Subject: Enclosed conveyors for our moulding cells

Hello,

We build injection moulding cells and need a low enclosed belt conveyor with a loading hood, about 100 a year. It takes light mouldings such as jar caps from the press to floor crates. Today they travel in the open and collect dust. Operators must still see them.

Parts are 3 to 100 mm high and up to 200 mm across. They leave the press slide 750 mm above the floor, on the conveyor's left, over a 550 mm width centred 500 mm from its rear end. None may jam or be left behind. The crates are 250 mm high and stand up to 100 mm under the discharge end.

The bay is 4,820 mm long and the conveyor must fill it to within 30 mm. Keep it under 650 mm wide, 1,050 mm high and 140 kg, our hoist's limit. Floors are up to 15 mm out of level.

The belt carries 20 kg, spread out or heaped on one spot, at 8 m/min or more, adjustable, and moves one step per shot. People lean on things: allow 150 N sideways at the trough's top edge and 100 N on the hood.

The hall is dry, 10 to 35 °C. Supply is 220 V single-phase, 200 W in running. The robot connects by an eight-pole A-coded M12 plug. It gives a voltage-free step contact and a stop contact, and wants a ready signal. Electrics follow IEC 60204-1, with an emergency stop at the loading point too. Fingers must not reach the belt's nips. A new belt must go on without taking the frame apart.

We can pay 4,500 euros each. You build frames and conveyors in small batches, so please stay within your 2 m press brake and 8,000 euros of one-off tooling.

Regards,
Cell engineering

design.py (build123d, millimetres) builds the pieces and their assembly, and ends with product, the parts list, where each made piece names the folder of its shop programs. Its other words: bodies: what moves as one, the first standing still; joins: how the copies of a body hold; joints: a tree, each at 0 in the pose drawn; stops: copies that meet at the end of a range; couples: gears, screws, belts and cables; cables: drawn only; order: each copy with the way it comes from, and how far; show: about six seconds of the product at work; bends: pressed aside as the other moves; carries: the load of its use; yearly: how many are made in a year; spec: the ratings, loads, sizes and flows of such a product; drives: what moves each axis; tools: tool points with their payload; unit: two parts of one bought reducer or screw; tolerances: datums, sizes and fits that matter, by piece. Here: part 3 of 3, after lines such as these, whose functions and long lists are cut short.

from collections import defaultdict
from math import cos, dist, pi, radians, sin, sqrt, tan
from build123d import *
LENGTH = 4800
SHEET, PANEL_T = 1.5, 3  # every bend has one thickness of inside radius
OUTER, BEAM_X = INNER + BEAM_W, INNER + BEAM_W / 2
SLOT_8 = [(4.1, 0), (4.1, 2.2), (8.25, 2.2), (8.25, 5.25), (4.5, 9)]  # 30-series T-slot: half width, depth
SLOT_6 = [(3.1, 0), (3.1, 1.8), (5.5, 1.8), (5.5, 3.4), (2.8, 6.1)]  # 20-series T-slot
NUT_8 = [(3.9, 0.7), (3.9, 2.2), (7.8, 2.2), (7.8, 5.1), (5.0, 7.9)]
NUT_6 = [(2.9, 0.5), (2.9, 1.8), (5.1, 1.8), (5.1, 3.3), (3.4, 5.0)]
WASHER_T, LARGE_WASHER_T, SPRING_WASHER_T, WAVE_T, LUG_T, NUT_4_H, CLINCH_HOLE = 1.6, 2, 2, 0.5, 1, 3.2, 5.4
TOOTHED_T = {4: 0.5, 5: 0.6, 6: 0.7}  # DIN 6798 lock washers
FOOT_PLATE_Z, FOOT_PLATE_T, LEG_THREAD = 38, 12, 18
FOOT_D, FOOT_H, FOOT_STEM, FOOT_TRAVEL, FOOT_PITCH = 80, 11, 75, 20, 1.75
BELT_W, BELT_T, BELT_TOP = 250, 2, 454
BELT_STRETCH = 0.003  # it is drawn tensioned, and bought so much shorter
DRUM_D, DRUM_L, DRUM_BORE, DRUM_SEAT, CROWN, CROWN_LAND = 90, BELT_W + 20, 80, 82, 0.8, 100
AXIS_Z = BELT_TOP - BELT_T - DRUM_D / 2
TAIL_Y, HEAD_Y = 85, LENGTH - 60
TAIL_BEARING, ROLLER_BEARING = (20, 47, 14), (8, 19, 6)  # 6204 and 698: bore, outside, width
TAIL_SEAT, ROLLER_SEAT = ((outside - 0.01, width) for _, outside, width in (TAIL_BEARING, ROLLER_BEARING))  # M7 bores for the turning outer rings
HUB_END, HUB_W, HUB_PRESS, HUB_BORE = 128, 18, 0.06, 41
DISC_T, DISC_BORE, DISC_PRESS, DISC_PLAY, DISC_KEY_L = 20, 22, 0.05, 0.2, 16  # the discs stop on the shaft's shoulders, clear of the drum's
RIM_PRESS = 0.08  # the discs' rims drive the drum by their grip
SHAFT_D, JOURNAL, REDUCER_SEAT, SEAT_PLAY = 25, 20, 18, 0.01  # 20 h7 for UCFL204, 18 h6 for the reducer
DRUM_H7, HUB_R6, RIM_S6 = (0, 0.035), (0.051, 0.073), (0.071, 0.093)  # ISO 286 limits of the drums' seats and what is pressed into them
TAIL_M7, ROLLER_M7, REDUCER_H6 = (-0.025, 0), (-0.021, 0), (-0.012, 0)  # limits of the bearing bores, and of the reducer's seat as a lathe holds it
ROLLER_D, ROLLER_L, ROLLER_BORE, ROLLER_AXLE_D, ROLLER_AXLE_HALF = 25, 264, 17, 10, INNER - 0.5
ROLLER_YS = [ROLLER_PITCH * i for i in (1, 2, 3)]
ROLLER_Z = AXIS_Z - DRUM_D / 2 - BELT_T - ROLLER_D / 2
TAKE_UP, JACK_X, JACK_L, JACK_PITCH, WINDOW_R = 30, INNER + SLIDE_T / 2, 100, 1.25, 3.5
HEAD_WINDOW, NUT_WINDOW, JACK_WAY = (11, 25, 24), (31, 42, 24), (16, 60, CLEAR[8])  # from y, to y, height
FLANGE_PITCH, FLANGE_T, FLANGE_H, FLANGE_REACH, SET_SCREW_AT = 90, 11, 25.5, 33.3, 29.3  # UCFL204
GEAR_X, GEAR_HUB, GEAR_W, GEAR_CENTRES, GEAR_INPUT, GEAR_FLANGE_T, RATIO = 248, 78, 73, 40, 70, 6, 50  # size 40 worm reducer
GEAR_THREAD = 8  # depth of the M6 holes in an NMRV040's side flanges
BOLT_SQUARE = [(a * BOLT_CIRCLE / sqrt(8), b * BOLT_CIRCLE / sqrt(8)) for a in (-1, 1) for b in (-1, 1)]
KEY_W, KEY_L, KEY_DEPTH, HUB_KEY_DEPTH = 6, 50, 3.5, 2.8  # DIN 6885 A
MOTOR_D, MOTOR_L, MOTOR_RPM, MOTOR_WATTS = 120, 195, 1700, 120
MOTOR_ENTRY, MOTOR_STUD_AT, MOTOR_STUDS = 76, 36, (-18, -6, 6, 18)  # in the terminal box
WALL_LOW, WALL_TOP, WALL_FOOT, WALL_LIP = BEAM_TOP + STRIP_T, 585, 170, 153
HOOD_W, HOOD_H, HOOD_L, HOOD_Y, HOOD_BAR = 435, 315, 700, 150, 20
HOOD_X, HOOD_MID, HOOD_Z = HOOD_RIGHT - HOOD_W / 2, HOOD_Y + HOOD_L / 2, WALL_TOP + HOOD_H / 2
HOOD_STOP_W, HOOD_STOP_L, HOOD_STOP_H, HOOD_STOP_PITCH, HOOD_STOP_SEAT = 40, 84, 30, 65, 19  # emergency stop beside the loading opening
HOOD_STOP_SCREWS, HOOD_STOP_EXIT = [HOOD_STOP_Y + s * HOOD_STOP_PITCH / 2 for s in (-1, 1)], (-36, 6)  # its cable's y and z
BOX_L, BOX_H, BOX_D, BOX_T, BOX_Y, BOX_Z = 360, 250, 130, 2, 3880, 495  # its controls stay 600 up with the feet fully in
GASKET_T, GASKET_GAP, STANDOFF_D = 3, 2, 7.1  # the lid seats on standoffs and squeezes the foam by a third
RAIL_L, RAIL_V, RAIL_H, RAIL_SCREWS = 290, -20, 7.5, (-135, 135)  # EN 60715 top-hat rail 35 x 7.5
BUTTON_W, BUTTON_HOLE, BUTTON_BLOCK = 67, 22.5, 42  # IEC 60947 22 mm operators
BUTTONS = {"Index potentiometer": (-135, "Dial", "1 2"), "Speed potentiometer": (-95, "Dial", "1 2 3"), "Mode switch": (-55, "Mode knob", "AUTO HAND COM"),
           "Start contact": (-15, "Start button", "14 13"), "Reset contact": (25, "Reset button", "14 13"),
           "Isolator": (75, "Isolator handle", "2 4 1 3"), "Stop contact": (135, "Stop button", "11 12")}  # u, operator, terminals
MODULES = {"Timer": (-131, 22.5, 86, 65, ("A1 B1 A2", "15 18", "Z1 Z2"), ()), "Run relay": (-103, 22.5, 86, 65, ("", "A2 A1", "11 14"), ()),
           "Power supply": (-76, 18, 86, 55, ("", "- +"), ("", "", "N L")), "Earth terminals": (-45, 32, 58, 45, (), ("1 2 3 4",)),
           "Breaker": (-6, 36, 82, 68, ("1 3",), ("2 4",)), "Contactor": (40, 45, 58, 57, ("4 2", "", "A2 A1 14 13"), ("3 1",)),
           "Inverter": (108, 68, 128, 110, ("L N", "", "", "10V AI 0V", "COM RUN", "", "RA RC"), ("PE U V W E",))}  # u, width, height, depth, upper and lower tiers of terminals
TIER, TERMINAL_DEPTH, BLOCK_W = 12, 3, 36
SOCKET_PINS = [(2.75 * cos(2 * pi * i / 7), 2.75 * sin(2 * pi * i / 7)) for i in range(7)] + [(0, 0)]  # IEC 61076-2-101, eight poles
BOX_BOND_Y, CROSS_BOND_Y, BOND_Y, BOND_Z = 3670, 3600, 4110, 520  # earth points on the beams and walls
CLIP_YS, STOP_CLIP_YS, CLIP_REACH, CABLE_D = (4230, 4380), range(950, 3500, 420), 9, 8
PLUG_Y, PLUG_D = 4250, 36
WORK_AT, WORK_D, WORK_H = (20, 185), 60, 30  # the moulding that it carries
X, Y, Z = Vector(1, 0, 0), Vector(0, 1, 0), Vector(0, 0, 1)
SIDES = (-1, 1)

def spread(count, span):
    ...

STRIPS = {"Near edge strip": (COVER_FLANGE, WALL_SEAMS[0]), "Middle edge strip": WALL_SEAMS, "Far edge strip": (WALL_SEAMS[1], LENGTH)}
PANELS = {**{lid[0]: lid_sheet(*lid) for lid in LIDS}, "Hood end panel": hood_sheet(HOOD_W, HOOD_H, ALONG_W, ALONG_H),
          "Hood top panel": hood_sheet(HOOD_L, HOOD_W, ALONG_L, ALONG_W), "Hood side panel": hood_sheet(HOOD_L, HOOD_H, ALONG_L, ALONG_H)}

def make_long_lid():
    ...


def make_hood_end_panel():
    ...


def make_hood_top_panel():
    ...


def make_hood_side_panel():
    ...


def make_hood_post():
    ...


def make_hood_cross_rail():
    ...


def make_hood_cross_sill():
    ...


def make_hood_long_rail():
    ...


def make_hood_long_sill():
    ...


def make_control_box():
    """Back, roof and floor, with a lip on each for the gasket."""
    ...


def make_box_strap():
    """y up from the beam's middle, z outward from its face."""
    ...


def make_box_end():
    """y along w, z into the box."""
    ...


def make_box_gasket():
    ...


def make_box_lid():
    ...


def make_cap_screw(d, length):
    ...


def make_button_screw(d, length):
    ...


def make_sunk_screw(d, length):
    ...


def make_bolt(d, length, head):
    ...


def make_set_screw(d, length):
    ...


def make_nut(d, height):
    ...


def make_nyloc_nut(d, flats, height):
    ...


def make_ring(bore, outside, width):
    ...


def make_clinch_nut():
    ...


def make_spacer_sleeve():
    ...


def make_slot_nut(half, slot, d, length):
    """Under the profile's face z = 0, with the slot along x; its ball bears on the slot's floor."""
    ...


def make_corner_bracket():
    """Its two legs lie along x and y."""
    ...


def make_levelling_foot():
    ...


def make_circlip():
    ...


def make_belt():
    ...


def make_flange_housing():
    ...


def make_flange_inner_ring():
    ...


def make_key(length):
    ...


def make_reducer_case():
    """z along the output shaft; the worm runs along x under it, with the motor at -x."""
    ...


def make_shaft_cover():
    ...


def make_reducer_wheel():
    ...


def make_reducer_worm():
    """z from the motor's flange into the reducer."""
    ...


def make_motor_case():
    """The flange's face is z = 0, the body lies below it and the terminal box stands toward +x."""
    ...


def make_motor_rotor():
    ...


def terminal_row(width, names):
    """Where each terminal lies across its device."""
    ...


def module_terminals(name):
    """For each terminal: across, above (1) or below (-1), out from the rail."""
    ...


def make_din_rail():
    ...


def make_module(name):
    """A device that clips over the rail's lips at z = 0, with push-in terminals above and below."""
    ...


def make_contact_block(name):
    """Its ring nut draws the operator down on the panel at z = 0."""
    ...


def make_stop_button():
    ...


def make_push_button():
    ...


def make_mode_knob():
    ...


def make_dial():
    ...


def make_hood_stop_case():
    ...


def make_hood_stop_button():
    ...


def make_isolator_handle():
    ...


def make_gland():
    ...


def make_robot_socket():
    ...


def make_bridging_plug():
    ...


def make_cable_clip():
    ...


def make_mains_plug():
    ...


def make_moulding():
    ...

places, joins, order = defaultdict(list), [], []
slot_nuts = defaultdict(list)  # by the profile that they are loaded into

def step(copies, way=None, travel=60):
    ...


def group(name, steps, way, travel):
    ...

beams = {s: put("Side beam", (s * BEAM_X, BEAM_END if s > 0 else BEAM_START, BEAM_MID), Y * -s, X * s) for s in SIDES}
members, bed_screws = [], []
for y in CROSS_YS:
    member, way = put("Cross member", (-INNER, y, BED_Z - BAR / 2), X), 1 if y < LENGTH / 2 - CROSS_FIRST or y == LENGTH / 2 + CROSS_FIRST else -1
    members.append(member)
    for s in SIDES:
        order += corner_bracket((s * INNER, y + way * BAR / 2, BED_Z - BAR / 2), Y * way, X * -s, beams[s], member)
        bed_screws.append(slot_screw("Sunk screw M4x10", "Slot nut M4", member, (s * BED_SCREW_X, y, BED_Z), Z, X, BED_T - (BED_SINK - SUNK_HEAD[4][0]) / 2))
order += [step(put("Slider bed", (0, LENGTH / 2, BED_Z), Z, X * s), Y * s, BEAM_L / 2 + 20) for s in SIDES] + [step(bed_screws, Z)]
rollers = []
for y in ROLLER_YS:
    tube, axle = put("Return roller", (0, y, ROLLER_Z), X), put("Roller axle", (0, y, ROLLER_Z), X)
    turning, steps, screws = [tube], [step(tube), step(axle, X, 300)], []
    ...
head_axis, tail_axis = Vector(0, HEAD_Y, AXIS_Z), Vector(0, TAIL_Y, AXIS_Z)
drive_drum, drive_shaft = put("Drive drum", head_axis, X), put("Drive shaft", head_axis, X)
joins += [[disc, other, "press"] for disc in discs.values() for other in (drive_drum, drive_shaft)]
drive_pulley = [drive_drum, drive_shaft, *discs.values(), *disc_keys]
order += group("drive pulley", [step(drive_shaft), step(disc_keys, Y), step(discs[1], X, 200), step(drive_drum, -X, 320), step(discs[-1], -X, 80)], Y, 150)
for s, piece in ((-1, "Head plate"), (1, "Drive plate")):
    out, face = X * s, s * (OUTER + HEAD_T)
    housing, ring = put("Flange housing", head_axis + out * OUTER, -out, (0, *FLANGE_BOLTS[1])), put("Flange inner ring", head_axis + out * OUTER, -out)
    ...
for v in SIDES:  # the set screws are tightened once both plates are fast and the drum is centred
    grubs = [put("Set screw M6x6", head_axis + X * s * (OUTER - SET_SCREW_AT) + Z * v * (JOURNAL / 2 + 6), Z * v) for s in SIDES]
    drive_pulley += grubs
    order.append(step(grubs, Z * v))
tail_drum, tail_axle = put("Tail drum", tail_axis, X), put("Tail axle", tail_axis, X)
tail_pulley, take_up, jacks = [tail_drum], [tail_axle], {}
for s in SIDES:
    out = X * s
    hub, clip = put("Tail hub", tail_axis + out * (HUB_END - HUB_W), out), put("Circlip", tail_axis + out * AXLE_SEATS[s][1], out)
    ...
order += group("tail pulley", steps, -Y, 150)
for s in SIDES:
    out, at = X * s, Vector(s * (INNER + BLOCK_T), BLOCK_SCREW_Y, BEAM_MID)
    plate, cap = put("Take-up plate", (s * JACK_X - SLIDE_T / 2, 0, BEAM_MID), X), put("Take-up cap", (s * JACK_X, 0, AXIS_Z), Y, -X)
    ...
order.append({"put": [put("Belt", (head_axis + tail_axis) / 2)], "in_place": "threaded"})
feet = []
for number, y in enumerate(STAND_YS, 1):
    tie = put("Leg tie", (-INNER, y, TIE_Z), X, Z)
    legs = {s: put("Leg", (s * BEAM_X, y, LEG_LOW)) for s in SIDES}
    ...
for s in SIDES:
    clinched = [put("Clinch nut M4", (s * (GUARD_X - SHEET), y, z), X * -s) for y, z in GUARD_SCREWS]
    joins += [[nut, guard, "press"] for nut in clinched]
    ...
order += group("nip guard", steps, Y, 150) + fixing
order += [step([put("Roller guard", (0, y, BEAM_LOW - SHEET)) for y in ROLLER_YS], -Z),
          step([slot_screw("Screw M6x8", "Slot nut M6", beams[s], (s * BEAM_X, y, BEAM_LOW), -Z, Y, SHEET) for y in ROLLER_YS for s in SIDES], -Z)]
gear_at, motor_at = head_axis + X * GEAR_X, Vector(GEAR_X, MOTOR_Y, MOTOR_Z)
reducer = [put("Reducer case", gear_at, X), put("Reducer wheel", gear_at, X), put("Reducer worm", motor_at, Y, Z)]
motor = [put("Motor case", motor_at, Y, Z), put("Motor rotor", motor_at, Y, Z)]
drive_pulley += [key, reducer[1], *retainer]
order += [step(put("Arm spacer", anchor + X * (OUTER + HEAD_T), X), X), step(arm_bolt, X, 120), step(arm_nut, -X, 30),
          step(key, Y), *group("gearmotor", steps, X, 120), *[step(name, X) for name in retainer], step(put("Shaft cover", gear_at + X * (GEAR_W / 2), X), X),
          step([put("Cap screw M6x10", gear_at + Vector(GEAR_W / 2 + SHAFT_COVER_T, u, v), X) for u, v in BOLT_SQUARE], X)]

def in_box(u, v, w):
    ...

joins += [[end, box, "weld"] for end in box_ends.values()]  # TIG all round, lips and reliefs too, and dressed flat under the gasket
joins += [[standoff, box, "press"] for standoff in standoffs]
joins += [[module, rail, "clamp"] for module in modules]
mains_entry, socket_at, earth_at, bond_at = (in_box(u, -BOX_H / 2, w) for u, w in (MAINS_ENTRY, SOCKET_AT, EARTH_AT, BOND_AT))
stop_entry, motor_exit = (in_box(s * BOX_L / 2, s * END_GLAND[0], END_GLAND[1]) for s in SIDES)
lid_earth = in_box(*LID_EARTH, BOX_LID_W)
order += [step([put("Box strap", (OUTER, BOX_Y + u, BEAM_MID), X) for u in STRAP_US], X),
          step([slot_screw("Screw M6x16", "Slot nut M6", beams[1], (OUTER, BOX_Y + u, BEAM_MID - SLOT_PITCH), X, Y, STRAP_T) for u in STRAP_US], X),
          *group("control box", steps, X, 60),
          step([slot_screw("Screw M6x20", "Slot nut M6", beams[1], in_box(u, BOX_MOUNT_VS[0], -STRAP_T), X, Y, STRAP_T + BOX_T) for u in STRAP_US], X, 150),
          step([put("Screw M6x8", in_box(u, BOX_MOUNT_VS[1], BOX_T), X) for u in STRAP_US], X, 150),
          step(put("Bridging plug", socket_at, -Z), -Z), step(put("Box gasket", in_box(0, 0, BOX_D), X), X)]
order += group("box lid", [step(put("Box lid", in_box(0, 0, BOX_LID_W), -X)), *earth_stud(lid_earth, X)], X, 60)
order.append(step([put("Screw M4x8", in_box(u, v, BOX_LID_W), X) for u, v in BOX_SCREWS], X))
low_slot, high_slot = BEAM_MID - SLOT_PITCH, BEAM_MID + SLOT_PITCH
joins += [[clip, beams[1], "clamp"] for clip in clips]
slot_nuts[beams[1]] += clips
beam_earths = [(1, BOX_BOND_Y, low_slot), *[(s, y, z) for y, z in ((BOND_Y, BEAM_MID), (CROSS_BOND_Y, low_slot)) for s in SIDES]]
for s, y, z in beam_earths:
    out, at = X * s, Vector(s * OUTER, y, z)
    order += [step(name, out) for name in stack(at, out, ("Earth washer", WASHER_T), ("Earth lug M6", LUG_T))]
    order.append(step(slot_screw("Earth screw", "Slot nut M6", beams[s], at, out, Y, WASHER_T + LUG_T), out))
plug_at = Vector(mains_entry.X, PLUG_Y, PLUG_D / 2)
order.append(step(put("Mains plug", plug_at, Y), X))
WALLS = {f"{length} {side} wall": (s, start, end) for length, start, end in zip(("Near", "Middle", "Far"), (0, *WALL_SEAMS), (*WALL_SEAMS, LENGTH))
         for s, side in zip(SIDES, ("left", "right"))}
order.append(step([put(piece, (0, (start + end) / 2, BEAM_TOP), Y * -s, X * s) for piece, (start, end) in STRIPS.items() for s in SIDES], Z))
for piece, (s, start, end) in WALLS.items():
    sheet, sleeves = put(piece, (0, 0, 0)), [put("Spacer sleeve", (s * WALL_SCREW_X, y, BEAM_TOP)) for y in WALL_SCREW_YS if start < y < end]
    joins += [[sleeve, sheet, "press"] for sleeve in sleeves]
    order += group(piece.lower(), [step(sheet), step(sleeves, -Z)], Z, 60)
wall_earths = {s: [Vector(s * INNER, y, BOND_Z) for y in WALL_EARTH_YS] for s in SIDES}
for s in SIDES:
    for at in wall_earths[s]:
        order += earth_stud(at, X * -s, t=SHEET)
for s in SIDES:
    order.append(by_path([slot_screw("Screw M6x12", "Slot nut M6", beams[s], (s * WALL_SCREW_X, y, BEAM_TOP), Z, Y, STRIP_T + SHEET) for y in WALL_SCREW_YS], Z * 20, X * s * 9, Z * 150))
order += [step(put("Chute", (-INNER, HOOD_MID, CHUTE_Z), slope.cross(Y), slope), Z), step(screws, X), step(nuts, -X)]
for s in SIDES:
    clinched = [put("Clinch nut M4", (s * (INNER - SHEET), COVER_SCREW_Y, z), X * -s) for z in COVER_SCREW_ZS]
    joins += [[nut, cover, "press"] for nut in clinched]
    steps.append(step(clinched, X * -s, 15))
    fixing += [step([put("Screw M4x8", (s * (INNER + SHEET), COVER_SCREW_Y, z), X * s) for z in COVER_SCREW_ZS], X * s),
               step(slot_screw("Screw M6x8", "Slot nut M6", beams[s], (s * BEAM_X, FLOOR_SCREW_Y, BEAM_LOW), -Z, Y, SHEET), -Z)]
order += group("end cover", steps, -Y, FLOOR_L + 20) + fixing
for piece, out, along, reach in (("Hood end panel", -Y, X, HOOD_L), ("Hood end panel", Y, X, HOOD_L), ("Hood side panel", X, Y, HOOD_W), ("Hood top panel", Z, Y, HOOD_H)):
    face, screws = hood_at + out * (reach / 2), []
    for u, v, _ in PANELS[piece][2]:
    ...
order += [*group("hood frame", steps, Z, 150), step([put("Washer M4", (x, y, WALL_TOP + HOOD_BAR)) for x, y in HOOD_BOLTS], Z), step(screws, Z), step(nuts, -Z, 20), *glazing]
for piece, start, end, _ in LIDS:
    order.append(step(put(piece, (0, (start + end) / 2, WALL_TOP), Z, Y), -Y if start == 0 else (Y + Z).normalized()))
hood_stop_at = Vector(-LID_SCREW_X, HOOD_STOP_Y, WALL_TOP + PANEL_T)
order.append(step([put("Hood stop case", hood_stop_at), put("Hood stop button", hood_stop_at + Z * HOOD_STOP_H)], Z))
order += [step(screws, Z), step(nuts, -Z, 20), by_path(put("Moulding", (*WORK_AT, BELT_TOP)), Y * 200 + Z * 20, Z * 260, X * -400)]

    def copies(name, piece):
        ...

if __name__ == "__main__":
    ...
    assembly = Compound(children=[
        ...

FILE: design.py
        *copies("Long lid", make_long_lid()),  # Long lid
        *copies("Hood post", make_hood_post()),  # Hood post
        *copies("Hood cross rail", make_hood_cross_rail()),  # Hood cross rail
        *copies("Hood cross sill", make_hood_cross_sill()),  # Hood cross sill
        *copies("Hood long rail", make_hood_long_rail()),  # Hood long rail
        *copies("Hood long sill", make_hood_long_sill()),  # Hood long sill
        *copies("Hood end panel", make_hood_end_panel()),  # Hood end panel
        *copies("Hood top panel", make_hood_top_panel()),  # Hood top panel
        *copies("Hood side panel", make_hood_side_panel()),  # Hood side panel
        *copies("Control box", make_control_box()),  # Control box
        *copies("Box strap", make_box_strap()),  # Box strap
        *copies("Box end", make_box_end()),  # Box end
        *copies("Box gasket", make_box_gasket()),  # Box gasket
        *copies("Box lid", make_box_lid()),  # Box lid
        *copies("Belt", make_belt()),  # Belt
        *copies("Corner bracket", make_corner_bracket()),  # Corner bracket
        *copies("Levelling foot", make_levelling_foot()),  # Levelling foot
        *copies("Circlip", make_circlip()),  # Circlip
        *copies("Flange housing", make_flange_housing()),  # Flange housing
        *copies("Flange inner ring", make_flange_inner_ring()),  # Flange inner ring
        *copies("Key", make_key(KEY_L)),  # Key
        *copies("Disc key", make_key(DISC_KEY_L)),  # Disc key
        *copies("Reducer case", make_reducer_case()),  # Reducer case
        *copies("Reducer wheel", make_reducer_wheel()),  # Reducer wheel
        *copies("Reducer worm", make_reducer_worm()),  # Reducer worm
        *copies("Shaft cover", make_shaft_cover()),  # Shaft cover
        *copies("Motor case", make_motor_case()),  # Motor case
        *copies("Motor rotor", make_motor_rotor()),  # Motor rotor
        *copies("DIN rail", make_din_rail()),  # DIN rail
        *copies("Stop button", make_stop_button()),  # Stop button
        *copies("Reset button", make_push_button()),  # Reset button
        *copies("Start button", make_push_button()),  # Start button
        *copies("Mode knob", make_mode_knob()),  # Mode knob
        *copies("Dial", make_dial()),  # Dial
        *copies("Hood stop case", make_hood_stop_case()),  # Hood stop case
        *copies("Hood stop button", make_hood_stop_button()),  # Hood stop button
        *copies("Isolator handle", make_isolator_handle()),  # Isolator handle
        *copies("Gland", make_gland()),  # Gland
        *copies("Robot socket", make_robot_socket()),  # Robot socket
        *copies("Bridging plug", make_bridging_plug()),  # Bridging plug
        *copies("Cable clip", make_cable_clip()),  # Cable clip
        *copies("Mains plug", make_mains_plug()),  # Mains plug
        *copies("Moulding", make_moulding()),  # Moulding
        *copies("Timer", make_module("Timer")),  # Timer
        *copies("Run relay", make_module("Run relay")),  # Run relay
        *copies("Earth terminals", make_module("Earth terminals")),  # Earth terminals
        *copies("Power supply", make_module("Power supply")),  # Power supply
        *copies("Breaker", make_module("Breaker")),  # Breaker
        *copies("Contactor", make_module("Contactor")),  # Contactor
        *copies("Inverter", make_module("Inverter")),  # Inverter
        *copies("Isolator", make_contact_block("Isolator")),  # Isolator
        *copies("Stop contact", make_contact_block("Stop contact")),  # Stop contact
        *copies("Reset contact", make_contact_block("Reset contact")),  # Reset contact
        *copies("Start contact", make_contact_block("Start contact")),  # Start contact
        *copies("Mode switch", make_contact_block("Mode switch")),  # Mode switch
        *copies("Speed potentiometer", make_contact_block("Speed potentiometer")),  # Speed potentiometer
        *copies("Index potentiometer", make_contact_block("Index potentiometer")),  # Index potentiometer
        *copies("Tail bearing inner ring", make_ring(TAIL_BEARING[0], 28.6, TAIL_BEARING[2])),  # Tail bearing inner ring
        *copies("Tail bearing outer ring", make_ring(28.7, *TAIL_BEARING[1:])),  # Tail bearing outer ring
        *copies("Roller bearing inner ring", make_ring(ROLLER_BEARING[0], 11.5, ROLLER_BEARING[2])),  # Roller bearing inner ring
        *copies("Roller bearing outer ring", make_ring(11.6, *ROLLER_BEARING[1:])),  # Roller bearing outer ring
        *copies("Cap screw M6x10", make_cap_screw(6, 10)),  # Cap screw M6x10
        *copies("Screw M6x12", make_cap_screw(6, 12)),  # Screw M6x12
        *copies("Screw M6x16", make_cap_screw(6, 16)),  # Screw M6x16
        *copies("Screw M6x20", make_cap_screw(6, 20)),  # Screw M6x20
        *copies("Screw M8x20", make_cap_screw(8, 20)),  # Screw M8x20
        *copies("Screw M8x30", make_cap_screw(8, 30)),  # Screw M8x30
        *copies("Screw M8x60", make_cap_screw(8, 60)),  # Screw M8x60
        *copies("Screw M4x8", make_button_screw(4, 8)),  # Screw M4x8
        *copies("Screw M4x10", make_button_screw(4, 10)),  # Screw M4x10
        *copies("Screw M4x12", make_button_screw(4, 12)),  # Screw M4x12
        *copies("Screw M4x16", make_button_screw(4, 16)),  # Screw M4x16
        *copies("Screw M4x20", make_button_screw(4, 20)),  # Screw M4x20
        *copies("Screw M4x30", make_button_screw(4, 30)),  # Screw M4x30
        *copies("Screw M5x8", make_button_screw(5, 8)),  # Screw M5x8
        *copies("Screw M5x12", make_button_screw(5, 12)),  # Screw M5x12
        *copies("Screw M6x8", make_button_screw(6, 8)),  # Screw M6x8
        *copies("Earth stud", make_button_screw(4, 12)),  # Earth stud
        *copies("Earth screw", make_button_screw(6, 10)),  # Earth screw
        *copies("Sunk screw M4x10", make_sunk_screw(4, 10)),  # Sunk screw M4x10
        *copies("Sunk screw M8x25", make_sunk_screw(8, 25)),  # Sunk screw M8x25
        *copies("Set screw M6x6", make_set_screw(6, 6)),  # Set screw M6x6
        *copies("Jack screw", make_cap_screw(8, JACK_L)),  # Jack screw
        *copies("Bolt M5x16", make_bolt(5, 16, 3.5)),  # Bolt M5x16
        *copies("Bolt M10x35", make_bolt(10, 35, 6.4)),  # Bolt M10x35
        *copies("Nut M4", make_nut(4, NUT_4_H)),  # Nut M4
        *copies("Nyloc nut M4", make_nyloc_nut(4, NUT_4_H, 5)),  # Nyloc nut M4
        *copies("Nyloc nut M8", make_nyloc_nut(8, 6.8, 9.2)),  # Nyloc nut M8
        *copies("Nyloc nut M10", make_nyloc_nut(10, 8.4, 11.4)),  # Nyloc nut M10
        *copies("Lock nut M12", make_nut(12, 6)),  # Lock nut M12
        *copies("Socket nut", make_nut(12, 6)),  # Socket nut
        *copies("Gland nut", make_nut(16, 8)),  # Gland nut
        *copies("Clinch nut M4", make_clinch_nut()),  # Clinch nut M4
        *copies("Standoff M4x4", make_ring(4, STANDOFF_D, BOX_T + GASKET_GAP)),  # Standoff M4x4
        *copies("Washer M4", make_ring(4.3, 12, WASHER_T)),  # Washer M4
        *copies("Washer M8", make_ring(8.4, 16, WASHER_T)),  # Washer M8
        *copies("Wave washer M8", make_ring(8.4, 16, WAVE_T)),  # Wave washer M8
        *copies("Spring washer M8", make_ring(8.4, 18, SPRING_WASHER_T)),  # Spring washer M8
        *copies("Earth washer", make_ring(6.4, 18, WASHER_T)),  # Earth washer
        *copies("Large washer", make_ring(6.6, 22, LARGE_WASHER_T)),  # Large washer
        *copies("Toothed washer M4", make_ring(4.3, 8, TOOTHED_T[4])),  # Toothed washer M4
        *copies("Toothed washer M5", make_ring(5.3, 10, TOOTHED_T[5])),  # Toothed washer M5
        *copies("Toothed washer M6", make_ring(6.4, 11, TOOTHED_T[6])),  # Toothed washer M6
        *copies("Earth lug", make_ring(4.3, 8, LUG_T)),  # Earth lug
        *copies("Earth lug M6", make_ring(6.4, 12, LUG_T)),  # Earth lug M6
        *copies("Spacer sleeve", make_spacer_sleeve()),  # Spacer sleeve
        *copies("Slot nut M4", make_slot_nut(NUT_8, SLOT_8, 4, 14)),  # Slot nut M4
        *copies("Slot nut M5", make_slot_nut(NUT_6, SLOT_6, 5, 14)),  # Slot nut M5
        *copies("Slot nut M6", make_slot_nut(NUT_8, SLOT_8, 6, 16)),  # Slot nut M6
        *copies("Slot nut M8", make_slot_nut(NUT_8, SLOT_8, 8, 18)),  # Slot nut M8
    ])


# ---- The product
PITCH = {4: 0.7, 5: 0.8, 6: 1, 8: JACK_PITCH, 12: FOOT_PITCH}
PROFILE, ALLOY, STAINLESS, STEEL = "aluminium 6063-T6", "aluminium 6061-T6", "stainless steel 304", "mild steel S235"
CLINCH_STEEL = "hardened stainless steel"  # the grade sold for clinching into stainless sheet, to 90 HRB
REDUCER = f"NMRV040 worm gearbox reducer {RATIO}:1, hollow shaft 18, input 63 B14"
MOTOR = f"three-phase induction motor 63 B14, 220 V {MOTOR_WATTS} W {MOTOR_RPM} rpm, fan-cooled"
FLANGE_UNIT = "UCFL204 two-bolt flange ball bearing unit, sealed"
HOOD_STOP = "latching emergency stop switch in a compact case, NC 24 V 3 A, IP65, with lead"
BELT_L = round((2 * (HEAD_Y - TAIL_Y) + pi * DRUM_D) / (1 + BELT_STRETCH))


def made(material, finish, *names):
    return {name: {"folder": name.lower().replace(" ", "_").replace("-", "_"), "material": material, "finish": finish} for name in names}


def unit(name, material, finish, grams, *threads, **more):
    return {"bought": name, "material": material, "finish": finish, "grams": grams, **({"threads": list(threads)} if threads else {}), **more}


def thread(d, start, end, male=False, pitch=None):
    return {"male": male, "d": d, "pitch": pitch or PITCH[d], "from": start, "to": end}


def slot_nut(slot, half, d, grams):
    return unit(f"T-slot nut M{d} with sprung ball, slot {slot}", "steel", "zinc steel", grams, thread(d, (0, 0, -half[0][1]), (0, 0, -half[-1][1])))


barrel, ring_nut = thread(22, (0, 0, 0), (0, 0, -12), True, 1), thread(22, (0, 0, 0), (0, 0, -14), False, 1)
pieces = {
    # The extruder anodises the profiles in full lengths, so their routes have no coat
    **made(PROFILE, "anodised aluminium", "Side beam", "Cross member", "Leg", "Leg tie", "Hood post", "Hood cross rail", "Hood cross sill", "Hood long rail", "Hood long sill"),
    **made(ALLOY, "anodised aluminium", "Foot plate", "Take-up plate", "Cover ledge", "Return roller", "Run-off bar", "Box strap"),
    **made(ALLOY, "aluminium", "Drive disc"),
    **made("aluminium 5052-H32", "anodised aluminium", "Slider bed"),
    **made(ALLOY, "black anodised aluminium", "End block", "Head plate", "Drive plate"),
    **made(STAINLESS, "stainless steel", *WALLS, "Nip guard", "Roller guard", "Back-stop"),
    **made(STAINLESS, "polished stainless steel", "End cover", "Chute"),
    **made(STEEL, "zinc steel", "Tail hub", "Torque arm", "Arm spacer", "Roller bracket", "Roller axle", "Floor bracket"),
    **made("structural steel S355", "zinc steel", "Drive drum", "Drive shaft", "Tail drum", "Tail axle"),
    **made("aluminium 5052-H32", "light grey paint", "Control box", "Box end", "Box lid"),
    **made("foam", "black foam", "Box gasket"),  # closed-cell EPDM
    **made("HDPE", "light grey plastic", *STRIPS),
    **made("PA12", "white plastic", "Take-up cap"),
    **made("PC", "clear", *PANELS),
    **{f"Screw {size}": {"bought": f"ISO4762 {size}", "finish": "stainless steel"} for size in ("M6x12", "M6x16", "M6x20", "M8x20", "M8x30", "M8x60")},
    **{f"Screw {size}": {"bought": f"ISO7380 {size}", "finish": "stainless steel"} for size in ("M4x8", "M4x10", "M4x12", "M4x16", "M4x20", "M4x30", "M5x8", "M5x12", "M6x8")},
    **{f"Bolt {size}": {"bought": f"ISO4017 {size}"} for size in ("M5x16", "M10x35")},
    **{f"Nyloc nut {size}": {"bought": f"ISO10511 {size}"} for size in ("M4", "M8", "M10")},
    **{f"Tail bearing {ring} ring": unit("sealed ball bearing 6204-2RS C3", "steel", "steel", grams) for ring, grams in (("inner", 34), ("outer", 72))},
    **{f"Roller bearing {ring} ring": unit("sealed ball bearing 698-2RS C3", "steel", "steel", grams) for ring, grams in (("inner", 2), ("outer", 5))},
    **{f"Sunk screw {size}": {"bought": f"ISO10642 {size}", "finish": "zinc steel"} for size in ("M4x10", "M8x25")},
    "Cap screw M6x10": {"bought": "ISO4762 M6x10", "finish": "stainless steel"},
    "Nut M4": {"bought": "ISO4032 M4"},
    "Washer M8": {"bought": "ISO7089 M8"},
    "Wave washer M8": {"bought": "DIN137 M8"},
    "Set screw M6x6": {"bought": "ISO4026 M6x6"},
    "Lock nut M12": {"bought": "ISO4035 M12"},
    "Clinch nut M4": {"bought": "CLINCH M4", "material": CLINCH_STEEL, "finish": "stainless steel"},
    "Standoff M4x4": {"bought": "STANDOFF M4x4"},
    "Earth stud": {"bought": "ISO7380 M4x12", "finish": "zinc steel"},
    "Earth screw": {"bought": "ISO7380 M6x10", "finish": "zinc steel"},
    "Gland": {"bought": "GLAND M16"},
    "Gland nut": {"bought": "ISO4035 M16x1.5"},
    "Socket nut": {"bought": "ISO4035 M12x1"},
    "Slot nut M4": slot_nut(8, NUT_8, 4, 9),
    "Slot nut M5": slot_nut(6, NUT_6, 5, 3),
    "Slot nut M6": slot_nut(8, NUT_8, 6, 9),
    "Slot nut M8": slot_nut(8, NUT_8, 8, 10),
    "Jack screw": unit("fully threaded socket cap screw M8 x 100", "steel", "zinc steel", 41, thread(8, (0, 0, 0), (0, 0, -JACK_L), True)),
    "Corner bracket": unit("die-cast corner bracket 30 x 30 for slot 8 profile", "aluminium", "aluminium", 22),
    "Levelling foot": unit("levelling foot M12, disc 80", "steel", "chrome", 260, thread(12, (0, 0, FOOT_H), (0, 0, FOOT_STEM), True)),
    "Belt": unit(f"fabric-backed conveyor belt {BELT_W} x {BELT_T} x {BELT_L}, open, with flush spiral lace and pin", "rubber", "dark grey rubber", 5300),  # soft PVC on polyester fabric
    "Circlip": unit("circlip DIN 471 20 x 1.2", "spring steel", "blackened steel", 1.3, flexible=True),
    "Key": unit("parallel key DIN 6885 A 6 x 6 x 50", "steel", "steel", 14),
    "Disc key": unit("parallel key DIN 6885 A 6 x 6 x 16", "steel", "steel", 4),
    "Large washer": unit("large washer ISO 7094 6.6 x 22 x 2", "steel", "zinc steel", 5),
    "Washer M4": unit("thick washer DIN 7349 4.3 x 12 x 1.6", "steel", "zinc steel", 1.2),
    "Spring washer M8": unit("conical lock washer DIN 6796 8.4 x 18 x 2", "spring steel", "zinc steel", 3),
    "Earth washer": unit("toothed contact lock washer 6.4 x 18 x 1.6", "spring steel", "zinc steel", 2.7),
    "Toothed washer M4": unit("toothed lock washer DIN 6798 A 4.3", "spring steel", "zinc steel", 0.1),
    "Toothed washer M5": unit("toothed lock washer DIN 6798 A 5.3", "spring steel", "zinc steel", 0.2),
    "Toothed washer M6": unit("toothed lock washer DIN 6798 A 6.4", "spring steel", "zinc steel", 0.3),
    "Earth lug": unit("ring terminal M4", "copper", "tin", 0.3),
    "Earth lug M6": unit("ring terminal M6", "copper", "tin", 0.7),
    "Spacer sleeve": unit("self-clinching spacer sleeve 6.6 x 11 x 3, for stainless sheet", CLINCH_STEEL, "stainless steel", 1.7),
    "Flange housing": unit(FLANGE_UNIT, "cast iron", "dark green paint", 380),
    "Flange inner ring": unit(FLANGE_UNIT, "steel", "steel", 100, *[thread(6, (0, s * 14.8, SET_SCREW_AT), (0, s * JOURNAL / 2, SET_SCREW_AT)) for s in SIDES]),
    "Reducer case": unit(REDUCER, "aluminium", "#2c4a8c paint", 1500, *[thread(6, (u, v, s * GEAR_W / 2), (u, v, s * (GEAR_W / 2 - GEAR_THREAD))) for s in SIDES for u, v in BOLT_SQUARE]),
    "Reducer wheel": unit(REDUCER, "bronze", "bronze", 580),
    "Reducer worm": unit(REDUCER, "steel", "steel", 220),
    "Shaft cover": unit("protective cover for the hollow shaft of an NMRV040", "PP", "black plastic", 18),
    "Motor case": unit(MOTOR, "aluminium", "#2c4a8c paint", 2600, *[thread(5, (u, v, 0), (u, v, -12)) for u, v in BOLT_SQUARE]),
    "Motor rotor": unit(MOTOR, "steel", "steel", 1200),
    "DIN rail": unit("top-hat rail EN 60715 35 x 7.5", "steel", "zinc steel", 100),
    "Timer": unit("indexing timer relay 24 V 1 W, set remotely, with rail clip", "PC", "light grey plastic", 110),
    "Run relay": unit("relay 24 V 0.5 W, with rail clip", "PC", "light grey plastic", 60),
    "Earth terminals": unit("four-way earth terminal block 4 mm2, with rail clip", "PA6", "green plastic", 45),
    "Power supply": unit("power supply 220 V to 24 V 15 W, with rail clip", "PC", "dark grey plastic", 80),
    "Breaker": unit("two-pole circuit breaker 220 V 6 A, with rail clip", "PA6", "white plastic", 220),
    "Contactor": unit("contactor 220 V 9 A, coil 24 V 3 W, with rail clip", "PA6", "dark grey plastic", 220),
    "Inverter": unit("inverter motor drive 220 V 0.2 kW 1.6 A, with rail clip", "PC", "black plastic", 650),
    "Isolator": unit("two-pole isolator switch 220 V 16 A, with ring nut", "PA6", "black plastic", 70, ring_nut),
    "Stop contact": unit("switch contact block NC 24 V 3 A, with ring nut", "PA6", "black plastic", 30, ring_nut),
    **{f"{name} contact": unit("switch contact block NO 24 V 3 A, with ring nut", "PA6", "black plastic", 30, ring_nut) for name in ("Reset", "Start")},
    "Mode switch": unit("three-position selector switch block 24 V 3 A, with ring nut", "PA6", "black plastic", 35, ring_nut),
    **{f"{name} potentiometer": unit("panel potentiometer 10 kohm, with ring nut", "PA6", "black plastic", 25, ring_nut) for name in ("Speed", "Index")},
    "Isolator handle": unit("lockable isolator handle, 22 mm", "PA6", "red plastic", 35, barrel),
    "Stop button": unit("latching emergency stop button head, 22 mm", "PA6", "red plastic", 35, barrel),
    "Reset button": unit("flush push button head, 22 mm", "PA6", "blue plastic", 15, barrel),
    "Start button": unit("green flush push button head, 22 mm", "PA6", "green plastic", 15, barrel),
    "Mode knob": unit("selector knob head, 22 mm", "PA6", "black plastic", 15, barrel),
    "Dial": unit("knob head with scale, 22 mm", "PA6", "black plastic", 15, barrel),
    "Hood stop case": unit(HOOD_STOP, "PA6", "yellow plastic", 70),
    "Hood stop button": unit(HOOD_STOP, "PA6", "red plastic", 12),
    "Robot socket": unit("M12 A-coded eight-pole panel socket 24 V 2 A", "brass", "nickel", 18,
                         thread(12, (0, 0, 0), (0, 0, -12), True, 1), thread(12, (0, 0, 14), (0, 0, 6), False, 1)),
    "Bridging plug": unit("M12 A-coded bridging plug, poles 1 and 2 linked", "brass", "nickel", 15, thread(12, (0, 0, 14), (0, 0, 6), True, 1)),
    "Cable clip": unit("cable clip for slot 8 profile", "PA6", "black plastic", 3),
    "Mains plug": unit("earthed mains plug 220 V 10 A", "PVC", "black plastic", 50),
    "Moulding": unit("moulded jar cap 60 x 30", "PP", "white plastic", 11, prop=True),
}
pieces["Foot plate"]["threads"] = [thread(12, (0, 0, 0), (0, 0, -FOOT_PLATE_T))]
pieces["Tail axle"]["threads"] = [thread(8, (-JOURNAL / 2, 0, s * JACK_X), (JOURNAL / 2, 0, s * JACK_X)) for s in SIDES]


def cable(d, colour, *corners):
    """A cable along straight runs, with a bend at each corner."""
    points = [Vector(c) for c in corners]
    ways = [(b - a).normalized() for a, b in zip(points, points[1:])]
    runs = [(b - a).length for a, b in zip(points, points[1:])]
    room = [run * (0.95 if i in (0, len(runs) - 1) else 0.48) for i, run in enumerate(runs)]
    through = [(points[0], ways[0])]
    for i, corner in enumerate(points[1:-1]):
        back = min(4 * d, room[i], room[i + 1])
        through += [(corner - ways[i] * back, ways[i]), (corner + ways[i + 1] * back, ways[i + 1])]
    return {"d": d, "finish": f"{colour} plastic", "through": [["frame", tuple(p), tuple(way)] for p, way in [*through, (points[-1], ways[-1])]]}

def terminal(label):
    """The floor of a terminal, named by its device and its mark."""
    name, mark = label.rsplit(" ", 1)
    if name == "Socket":
        return socket_at + Vector(*SOCKET_PINS[int(mark) - 1], 12)
    if name in BUTTONS:
        u, _, marks = BUTTONS[name]
        return in_box(u + terminal_row(BLOCK_W, marks)[mark], BOX_H / 2 - BOX_T - BUTTON_BLOCK + TERMINAL_DEPTH, BUTTON_W)
    (u, _, height, *_), (across, s, w) = MODULES[name], module_terminals(name)[mark]
    return in_box(u + across, RAIL_V + s * (height / 2 - TERMINAL_DEPTH), BOX_T + RAIL_H + w)


def wire(kind, a, b, level):
    """From a terminal, or along a list of points, to terminal b, crossing the box at the height level."""
    *lead, a = [terminal(a)] if isinstance(a, str) else a
    b, z = terminal(b), BOX_Z + level
    return cable(*kind, *lead, a, (a.X, a.Y, z), (b.X, b.Y, z), b)


LIVE, NEUTRAL, EARTH, PHASE = ((2.5, colour) for colour in ("brown", "blue", "green", "black"))  # 1 mm2
PLUS, MINUS, SIGNAL = ((1.5, colour) for colour in ("red", "dark blue", "orange"))  # 0.34 mm2
BOND = (4, "green")  # 4 mm2
LUG_AT = TOOTHED_T[4] + NUT_4_H + LUG_T / 2
cord_end, sheath_end, stop_end = mains_entry + Z * 12, motor_exit - Y * 12, stop_entry + Y * 12
earth_lug, lid_lug, bond_lug = earth_at + Z * (BOX_T + LUG_AT), lid_earth - X * (BOX_T + LUG_AT), bond_at - Z * LUG_AT
beam_lugs = [Vector(s * (OUTER + WASHER_T + LUG_T), y, z) for s, y, z in beam_earths]
wall_lugs = {s: [at + X * (s * (SHEET + LUG_AT)) for at in earths] for s, earths in wall_earths.items()}
motor_entry, stop_exit = motor_at + Vector(0, -90, MOTOR_ENTRY), hood_stop_at + Vector(HOOD_STOP_W / 2 - 5, *HOOD_STOP_EXIT)
clip_x = OUTER + CLIP_REACH
# Supply rails:
#   220 V, 3 A at most: plug, cord, isolator, 6 A breaker; from there to the power supply, and through the contactor to the inverter.
#   220 V three-phase, 1.6 A (2.4 A peak) from the inverter: the motor (0.8 A, 1.5 A peak) by the four-core cable. Its fan is on its shaft.
#   24 V, 0.63 A from the power supply: contactor (0.13 A), run relay (0.02 A), timer (0.04 A), the inverter's run input and the robot's signals.
# Stop: the button on the box, the one at the hood (two-core cable) and the robot cell's contact (socket 1, 2; the bridging plug without a robot) lie in series.
#   Each drops the contactor, which cuts the inverter, and with it run relay and timer. Reset only brings the contactor back; start then latches the run relay.
# Mode switch: at hand the belt runs on, for tracking and emptying; at 0 it stands; at auto the robot's contact (socket 3, 4) starts the timer for one index.
#   Socket 5 (0 V on 6) tells the robot that the conveyor is started, at auto and not tripped. The two dials on the roof set speed and index time.
#   Both rise clockwise, as each wiper (2) runs from terminal 1 toward 3.
# The inverter's overload relay protects the motor. There is no brake, encoder or sensor.
# Each earth lead has a terminal or a lug of its own; the studs' toothed washers bite into bare metal. The box sheds its 26 W through its walls, 14 K above the room.
# All cores are insulated for 300 V. Wiring
cables = [
    # Mains
    cable(CABLE_D, "black", plug_at, plug_at - Y * 60, (plug_at.X, PLUG_Y - 160, CABLE_D / 2), (plug_at.X, mains_entry.Y, CABLE_D / 2), cord_end),
    wire(LIVE, [cord_end], "Isolator 1", 66),
    wire(NEUTRAL, [cord_end], "Isolator 3", 62),
    wire(LIVE, "Isolator 2", "Breaker 1", 72),
    wire(NEUTRAL, "Isolator 4", "Breaker 3", 72),
    wire(LIVE, "Breaker 2", "Contactor 1", -78),
    wire(NEUTRAL, "Breaker 4", "Contactor 3", -70),
    wire(LIVE, "Breaker 2", "Power supply L", -72),
    wire(NEUTRAL, "Breaker 4", "Power supply N", -76),
    wire(LIVE, "Contactor 2", "Inverter L", 52),
    wire(NEUTRAL, "Contactor 4", "Inverter N", 56),
    # Motor
    *[cable(*kind, at, (at.X, at.Y, sheath_end.Z), sheath_end) for kind, at in zip((PHASE, PHASE, PHASE, EARTH), (terminal(f"Inverter {mark}") for mark in "UVWE"))],
    cable(CABLE_D, "black", sheath_end, motor_exit + Y * 70, (clip_x, CLIP_YS[0] - 45, low_slot), (clip_x, CLIP_YS[1] + 45, low_slot), motor_entry - Y * 125, motor_entry),
    *[cable(*kind, motor_entry, motor_entry + Y * 10, motor_entry + Vector(u, 38, 0), motor_at + Vector(u, -MOTOR_STUD_AT - 2.5, MOTOR_ENTRY))
      for kind, u in zip((PHASE, PHASE, PHASE, EARTH), MOTOR_STUDS)],
    # Stop chain and reset
    wire(PLUS, "Power supply +", "Stop contact 11", 46),
    wire(PLUS, [stop_end, stop_end + Y * 14], "Stop contact 12", 64),
    cable(CABLE_D, "black", stop_end, stop_entry - Y * 70, (clip_x, stop_entry.Y - 160, high_slot), (clip_x, stop_exit.Y, high_slot), (clip_x, stop_exit.Y, stop_exit.Z), stop_exit),
    *[cable(*PLUS, stop_exit, stop_exit + Vector(-10, 2 * s, 0)) for s in SIDES],
    wire(PLUS, [stop_end, stop_end + Y * 10], "Socket 1", 76),
    wire(PLUS, "Socket 2", "Reset contact 13", 58),
    wire(PLUS, "Reset contact 13", "Contactor 13", 58),
    wire(PLUS, "Reset contact 14", "Contactor 14", 58),
    wire(PLUS, "Contactor 14", "Contactor A1", 18),
    wire(MINUS, "Contactor A2", "Power supply -", 48),
    # Start and mode
    wire(PLUS, "Reset contact 14", "Start contact 13", 76),
    wire(PLUS, "Start contact 13", "Run relay 11", 62),
    wire(PLUS, "Start contact 14", "Run relay 14", 72),
    wire(PLUS, "Run relay 14", "Run relay A1", 28),
    wire(MINUS, "Run relay A2", "Power supply -", 28),
    wire(PLUS, "Start contact 14", "Mode switch COM", 76),
    wire(SIGNAL, "Mode switch HAND", "Inverter RUN", 54),
    wire(MINUS, "Inverter COM", "Contactor A2", 48),
    # Indexing
    wire(PLUS, "Mode switch AUTO", "Timer 15", 72),
    wire(PLUS, "Timer 15", "Timer A1", 30),
    wire(MINUS, "Timer A2", "Run relay A2", 28),
    wire(PLUS, "Timer A1", "Socket 3", 32),
    wire(SIGNAL, "Socket 4", "Timer B1", 28),
    wire(SIGNAL, "Timer 18", "Mode switch HAND", 72),
    # Ready signal and dials
    wire(PLUS, "Mode switch AUTO", "Inverter RC", 74),
    wire(SIGNAL, "Inverter RA", "Socket 5", 72),
    wire(MINUS, "Timer A2", "Socket 6", 74),
    wire(SIGNAL, "Speed potentiometer 3", "Inverter 10V", 50),
    wire(SIGNAL, "Speed potentiometer 2", "Inverter AI", 52),
    wire(SIGNAL, "Speed potentiometer 1", "Inverter 0V", 54),
    wire(SIGNAL, "Index potentiometer 1", "Timer Z1", 30),
    wire(SIGNAL, "Index potentiometer 2", "Timer Z2", 62),
    # Earth: cord, inverter, box, lid (long enough to hang the lid below the box), beams, walls
    wire(EARTH, [cord_end], "Earth terminals 3", -88),
    wire(EARTH, "Inverter PE", "Earth terminals 4", -92),
    cable(*EARTH, earth_lug + Y * 4, (earth_lug.X, terminal("Earth terminals 1").Y, earth_lug.Z), terminal("Earth terminals 1")),
    wire(EARTH, [lid_lug + Z * 4, lid_lug + Z * 120, lid_lug + Vector(-10, -35, 120)], "Earth terminals 2", -80),
    cable(*BOND, bond_lug - Y * 4, bond_lug - Y * 22, beam_lugs[0] + Y * 22, beam_lugs[0] + Y * 6),
    *[cable(*BOND, lug + Z * 6, (lug.X + 5 * s, BOND_Y, WALL_LOW + 10), wall_lugs[s][-1] - Z * 22, wall_lugs[s][-1] - Z * 4) for s, lug in zip(SIDES, beam_lugs[1:3])],
    cable(*BOND, beam_lugs[3] - Z * 6, beam_lugs[3] - Z * 42, beam_lugs[4] - Z * 42, beam_lugs[4] - Z * 6),
    *[cable(*BOND, a - Z * 4, a - Z * 20, b - Z * 20, b - Z * 4) for lugs in wall_lugs.values() for a, b in (lugs[:2], lugs[2:4])],
]

BELT_PER_DEGREE = pi * (DRUM_D + BELT_T) / 360
JACK_TURN, FOOT_TURN = 360 * TAKE_UP / JACK_PITCH, 360 * FOOT_TRAVEL / FOOT_PITCH
JACK_NAMES = {-1: "left jack", 1: "right jack"}


def joint(name, kind, at, axis, on="frame", **more):
    return {"name": name, "type": kind, "on": on, "moves": name, "at": tuple(at), "axis": tuple(axis), **more}


def seats(drawn, nominal, limits, *heights):
    """Round faces about Z, each held to limits on its nominal size."""
    return [{"at": (0, drawn / 2, z), "size": [round(nominal + limit - drawn, 3) for limit in limits]} for z in heights]


FITS = {
    "Drive drum": seats(DRUM_SEAT, DRUM_SEAT, DRUM_H7, -HUB_END, HUB_END),
    "Drive disc": seats(DRUM_SEAT + RIM_PRESS, DRUM_SEAT, RIM_S6, DISC_T / 2),
    "Drive shaft": seats(REDUCER_SEAT - SEAT_PLAY, REDUCER_SEAT, REDUCER_H6, GEAR_X),
    "Tail drum": seats(DRUM_SEAT, DRUM_SEAT, DRUM_H7, -HUB_END, HUB_END),
    "Tail hub": seats(DRUM_SEAT + HUB_PRESS, DRUM_SEAT, HUB_R6, HUB_W / 2) + seats(TAIL_SEAT[0], TAIL_BEARING[1], TAIL_M7, HUB_W / 2),
    "Return roller": seats(ROLLER_SEAT[0], ROLLER_BEARING[1], ROLLER_M7, *spread(2, ROLLER_L - ROLLER_SEAT[1])),
}
tolerances = {piece: {"general": "ISO 2768-mK", "features": features} for piece, features in FITS.items()}
for piece, bore, outside, length in (("Drive drum", DRUM_SEAT, DRUM_D, DRUM_L), ("Tail drum", DRUM_SEAT, DRUM_D, DRUM_L), ("Return roller", ROLLER_SEAT[0], ROLLER_D, ROLLER_L)):
    tolerances[piece]["datums"] = [(0, (bore + outside) / 4, length / 2), FITS[piece][0]["at"]]  # an end face and a seat
tolerances["Tail hub"]["datums"] = [FITS["Tail hub"][0]["at"]]  # the rim that centres it in the drum

product = {
    "name": "Enclosed belt conveyor with offset hood",
    "yearly": 100,
    "pieces": pieces,
    "bodies": {"frame": list(beams.values()), "drive pulley": drive_pulley, "motor rotor": [motor[1], reducer[2]], "take-up": take_up, "tail pulley": tail_pulley,
               **{JACK_NAMES[s]: jacks[s] for s in SIDES}, **{f"roller {i}": turning for i, turning in enumerate(rollers, 1)},
               **{f"foot {i}": [foot[0]] for i, foot in enumerate(feet, 1)}, **{f"foot nut {i}": [foot[1]] for i, foot in enumerate(feet, 1)},
               "belt travel": ["Moulding-1"]},
    "joins": joins,
    "tolerances": tolerances,
    "joints": [
        joint("drive pulley", "hinge", head_axis, -X),
        joint("motor rotor", "hinge", motor_at, Y),
        joint("take-up", "slide", tail_axis, Y, range=[-TAKE_UP, TAKE_UP]),
        joint("tail pulley", "hinge", tail_axis, -X, on="take-up"),
        *[joint(JACK_NAMES[s], "hinge", (s * JACK_X, HEAD_WINDOW[1], AXIS_Z), Y, range=[-JACK_TURN, JACK_TURN], holds_by=[jacks[s][2], f"Take-up plate-{i}"])
          for i, s in enumerate(SIDES, 1)],
        *[joint(f"roller {i}", "hinge", (0, y, ROLLER_Z), -X) for i, y in enumerate(ROLLER_YS, 1)],
        # The range is the foot's rated adjustment: it has no stop, and it is the frame that rises
        *[joint(f"foot {i}", "screw", at, Z, pitch=FOOT_PITCH, range=[-FOOT_TURN, FOOT_TURN], holds_by=[nut, plate], after={f"foot nut {i}": -FOOT_TURN})
          for i, (foot, nut, plate, at) in enumerate(feet, 1)],
        *[joint(f"foot nut {i}", "screw", at, Z, on=f"foot {i}", pitch=FOOT_PITCH, range=[-FOOT_TURN, 0]) for i, (*_, at) in enumerate(feet, 1)],
        joint("belt travel", "slide", (*WORK_AT, BELT_TOP), Y, range=[0, HEAD_Y - WORK_AT[1]], loose=True),
    ],
    "stops": [{"joint": "take-up", "at": s * TAKE_UP, "between": [tail_axle, "Take-up plate-1"]} for s in SIDES],
    "couples": [
        {"follows": "motor rotor", "drive": "drive pulley", "ratio": RATIO, "between": [reducer[2], reducer[1]], "unit": True},
        {"follows": "tail pulley", "drive": "drive pulley", "between": [tail_drum, drive_drum], "belt": "Belt-1"},
        *[{"follows": f"roller {i}", "drive": "drive pulley", "between": [turning[0], drive_drum], "belt": "Belt-1", "crossed": True} for i, turning in enumerate(rollers, 1)],
        {"follows": "take-up", "drive": "right jack", "ratio": -JACK_PITCH / 360, "between": [tail_axle, jacks[1][0]]},
        {"follows": "left jack", "drive": "take-up", "ratio": -360 / JACK_PITCH, "between": [jacks[-1][0], tail_axle]},
    ],
    # 0.67 N m x 50 at 60 % efficiency; the inverter allows half as much again. The payload asks 4 N m, and a jammed belt slips from 13
    "drives": [{"joint": "drive pulley", "by": motor, "rated": 20, "peak": 30, "speed": MOTOR_RPM * 6 / RATIO, "brake": False}],
    "tools": [{"on": "Belt-1", "at": (0, HOOD_MID, BELT_TOP), "payload_kg": 20}],
    "bends": [["Belt-1", tail_drum]],
    "cables": cables,
    "order": [step(beams[1]), step(slot_nuts[beams[1]], -Y, LENGTH), step(members, -X), step([nut for member in members for nut in slot_nuts[member]], -X, 300),
              *group("left beam", [step(beams[-1]), step(slot_nuts[beams[-1]], -Y, LENGTH)], -X, 60), *order],
    "show": [{"move": {"drive pulley": turn, "belt travel": turn * BELT_PER_DEGREE}, "seconds": seconds, "steady": True}
             for turn, seconds in ((600, 3), (600, 0.5), (1200, 3))],
    "carries": [{"on": ["Slider bed-1", "Slider bed-2"], "newtons": 200}],
    "spec": {"grams": 122000, "size": [None, LENGTH, WALL_TOP + HOOD_H + PANEL_T], "volts": 220, "watts": 200,
             "loads": [{"joint": "drive pulley", "newton_metres": 8}, {"on": tail_drum, "newtons": 1200, "way": [0, 1, 0]}]},
}
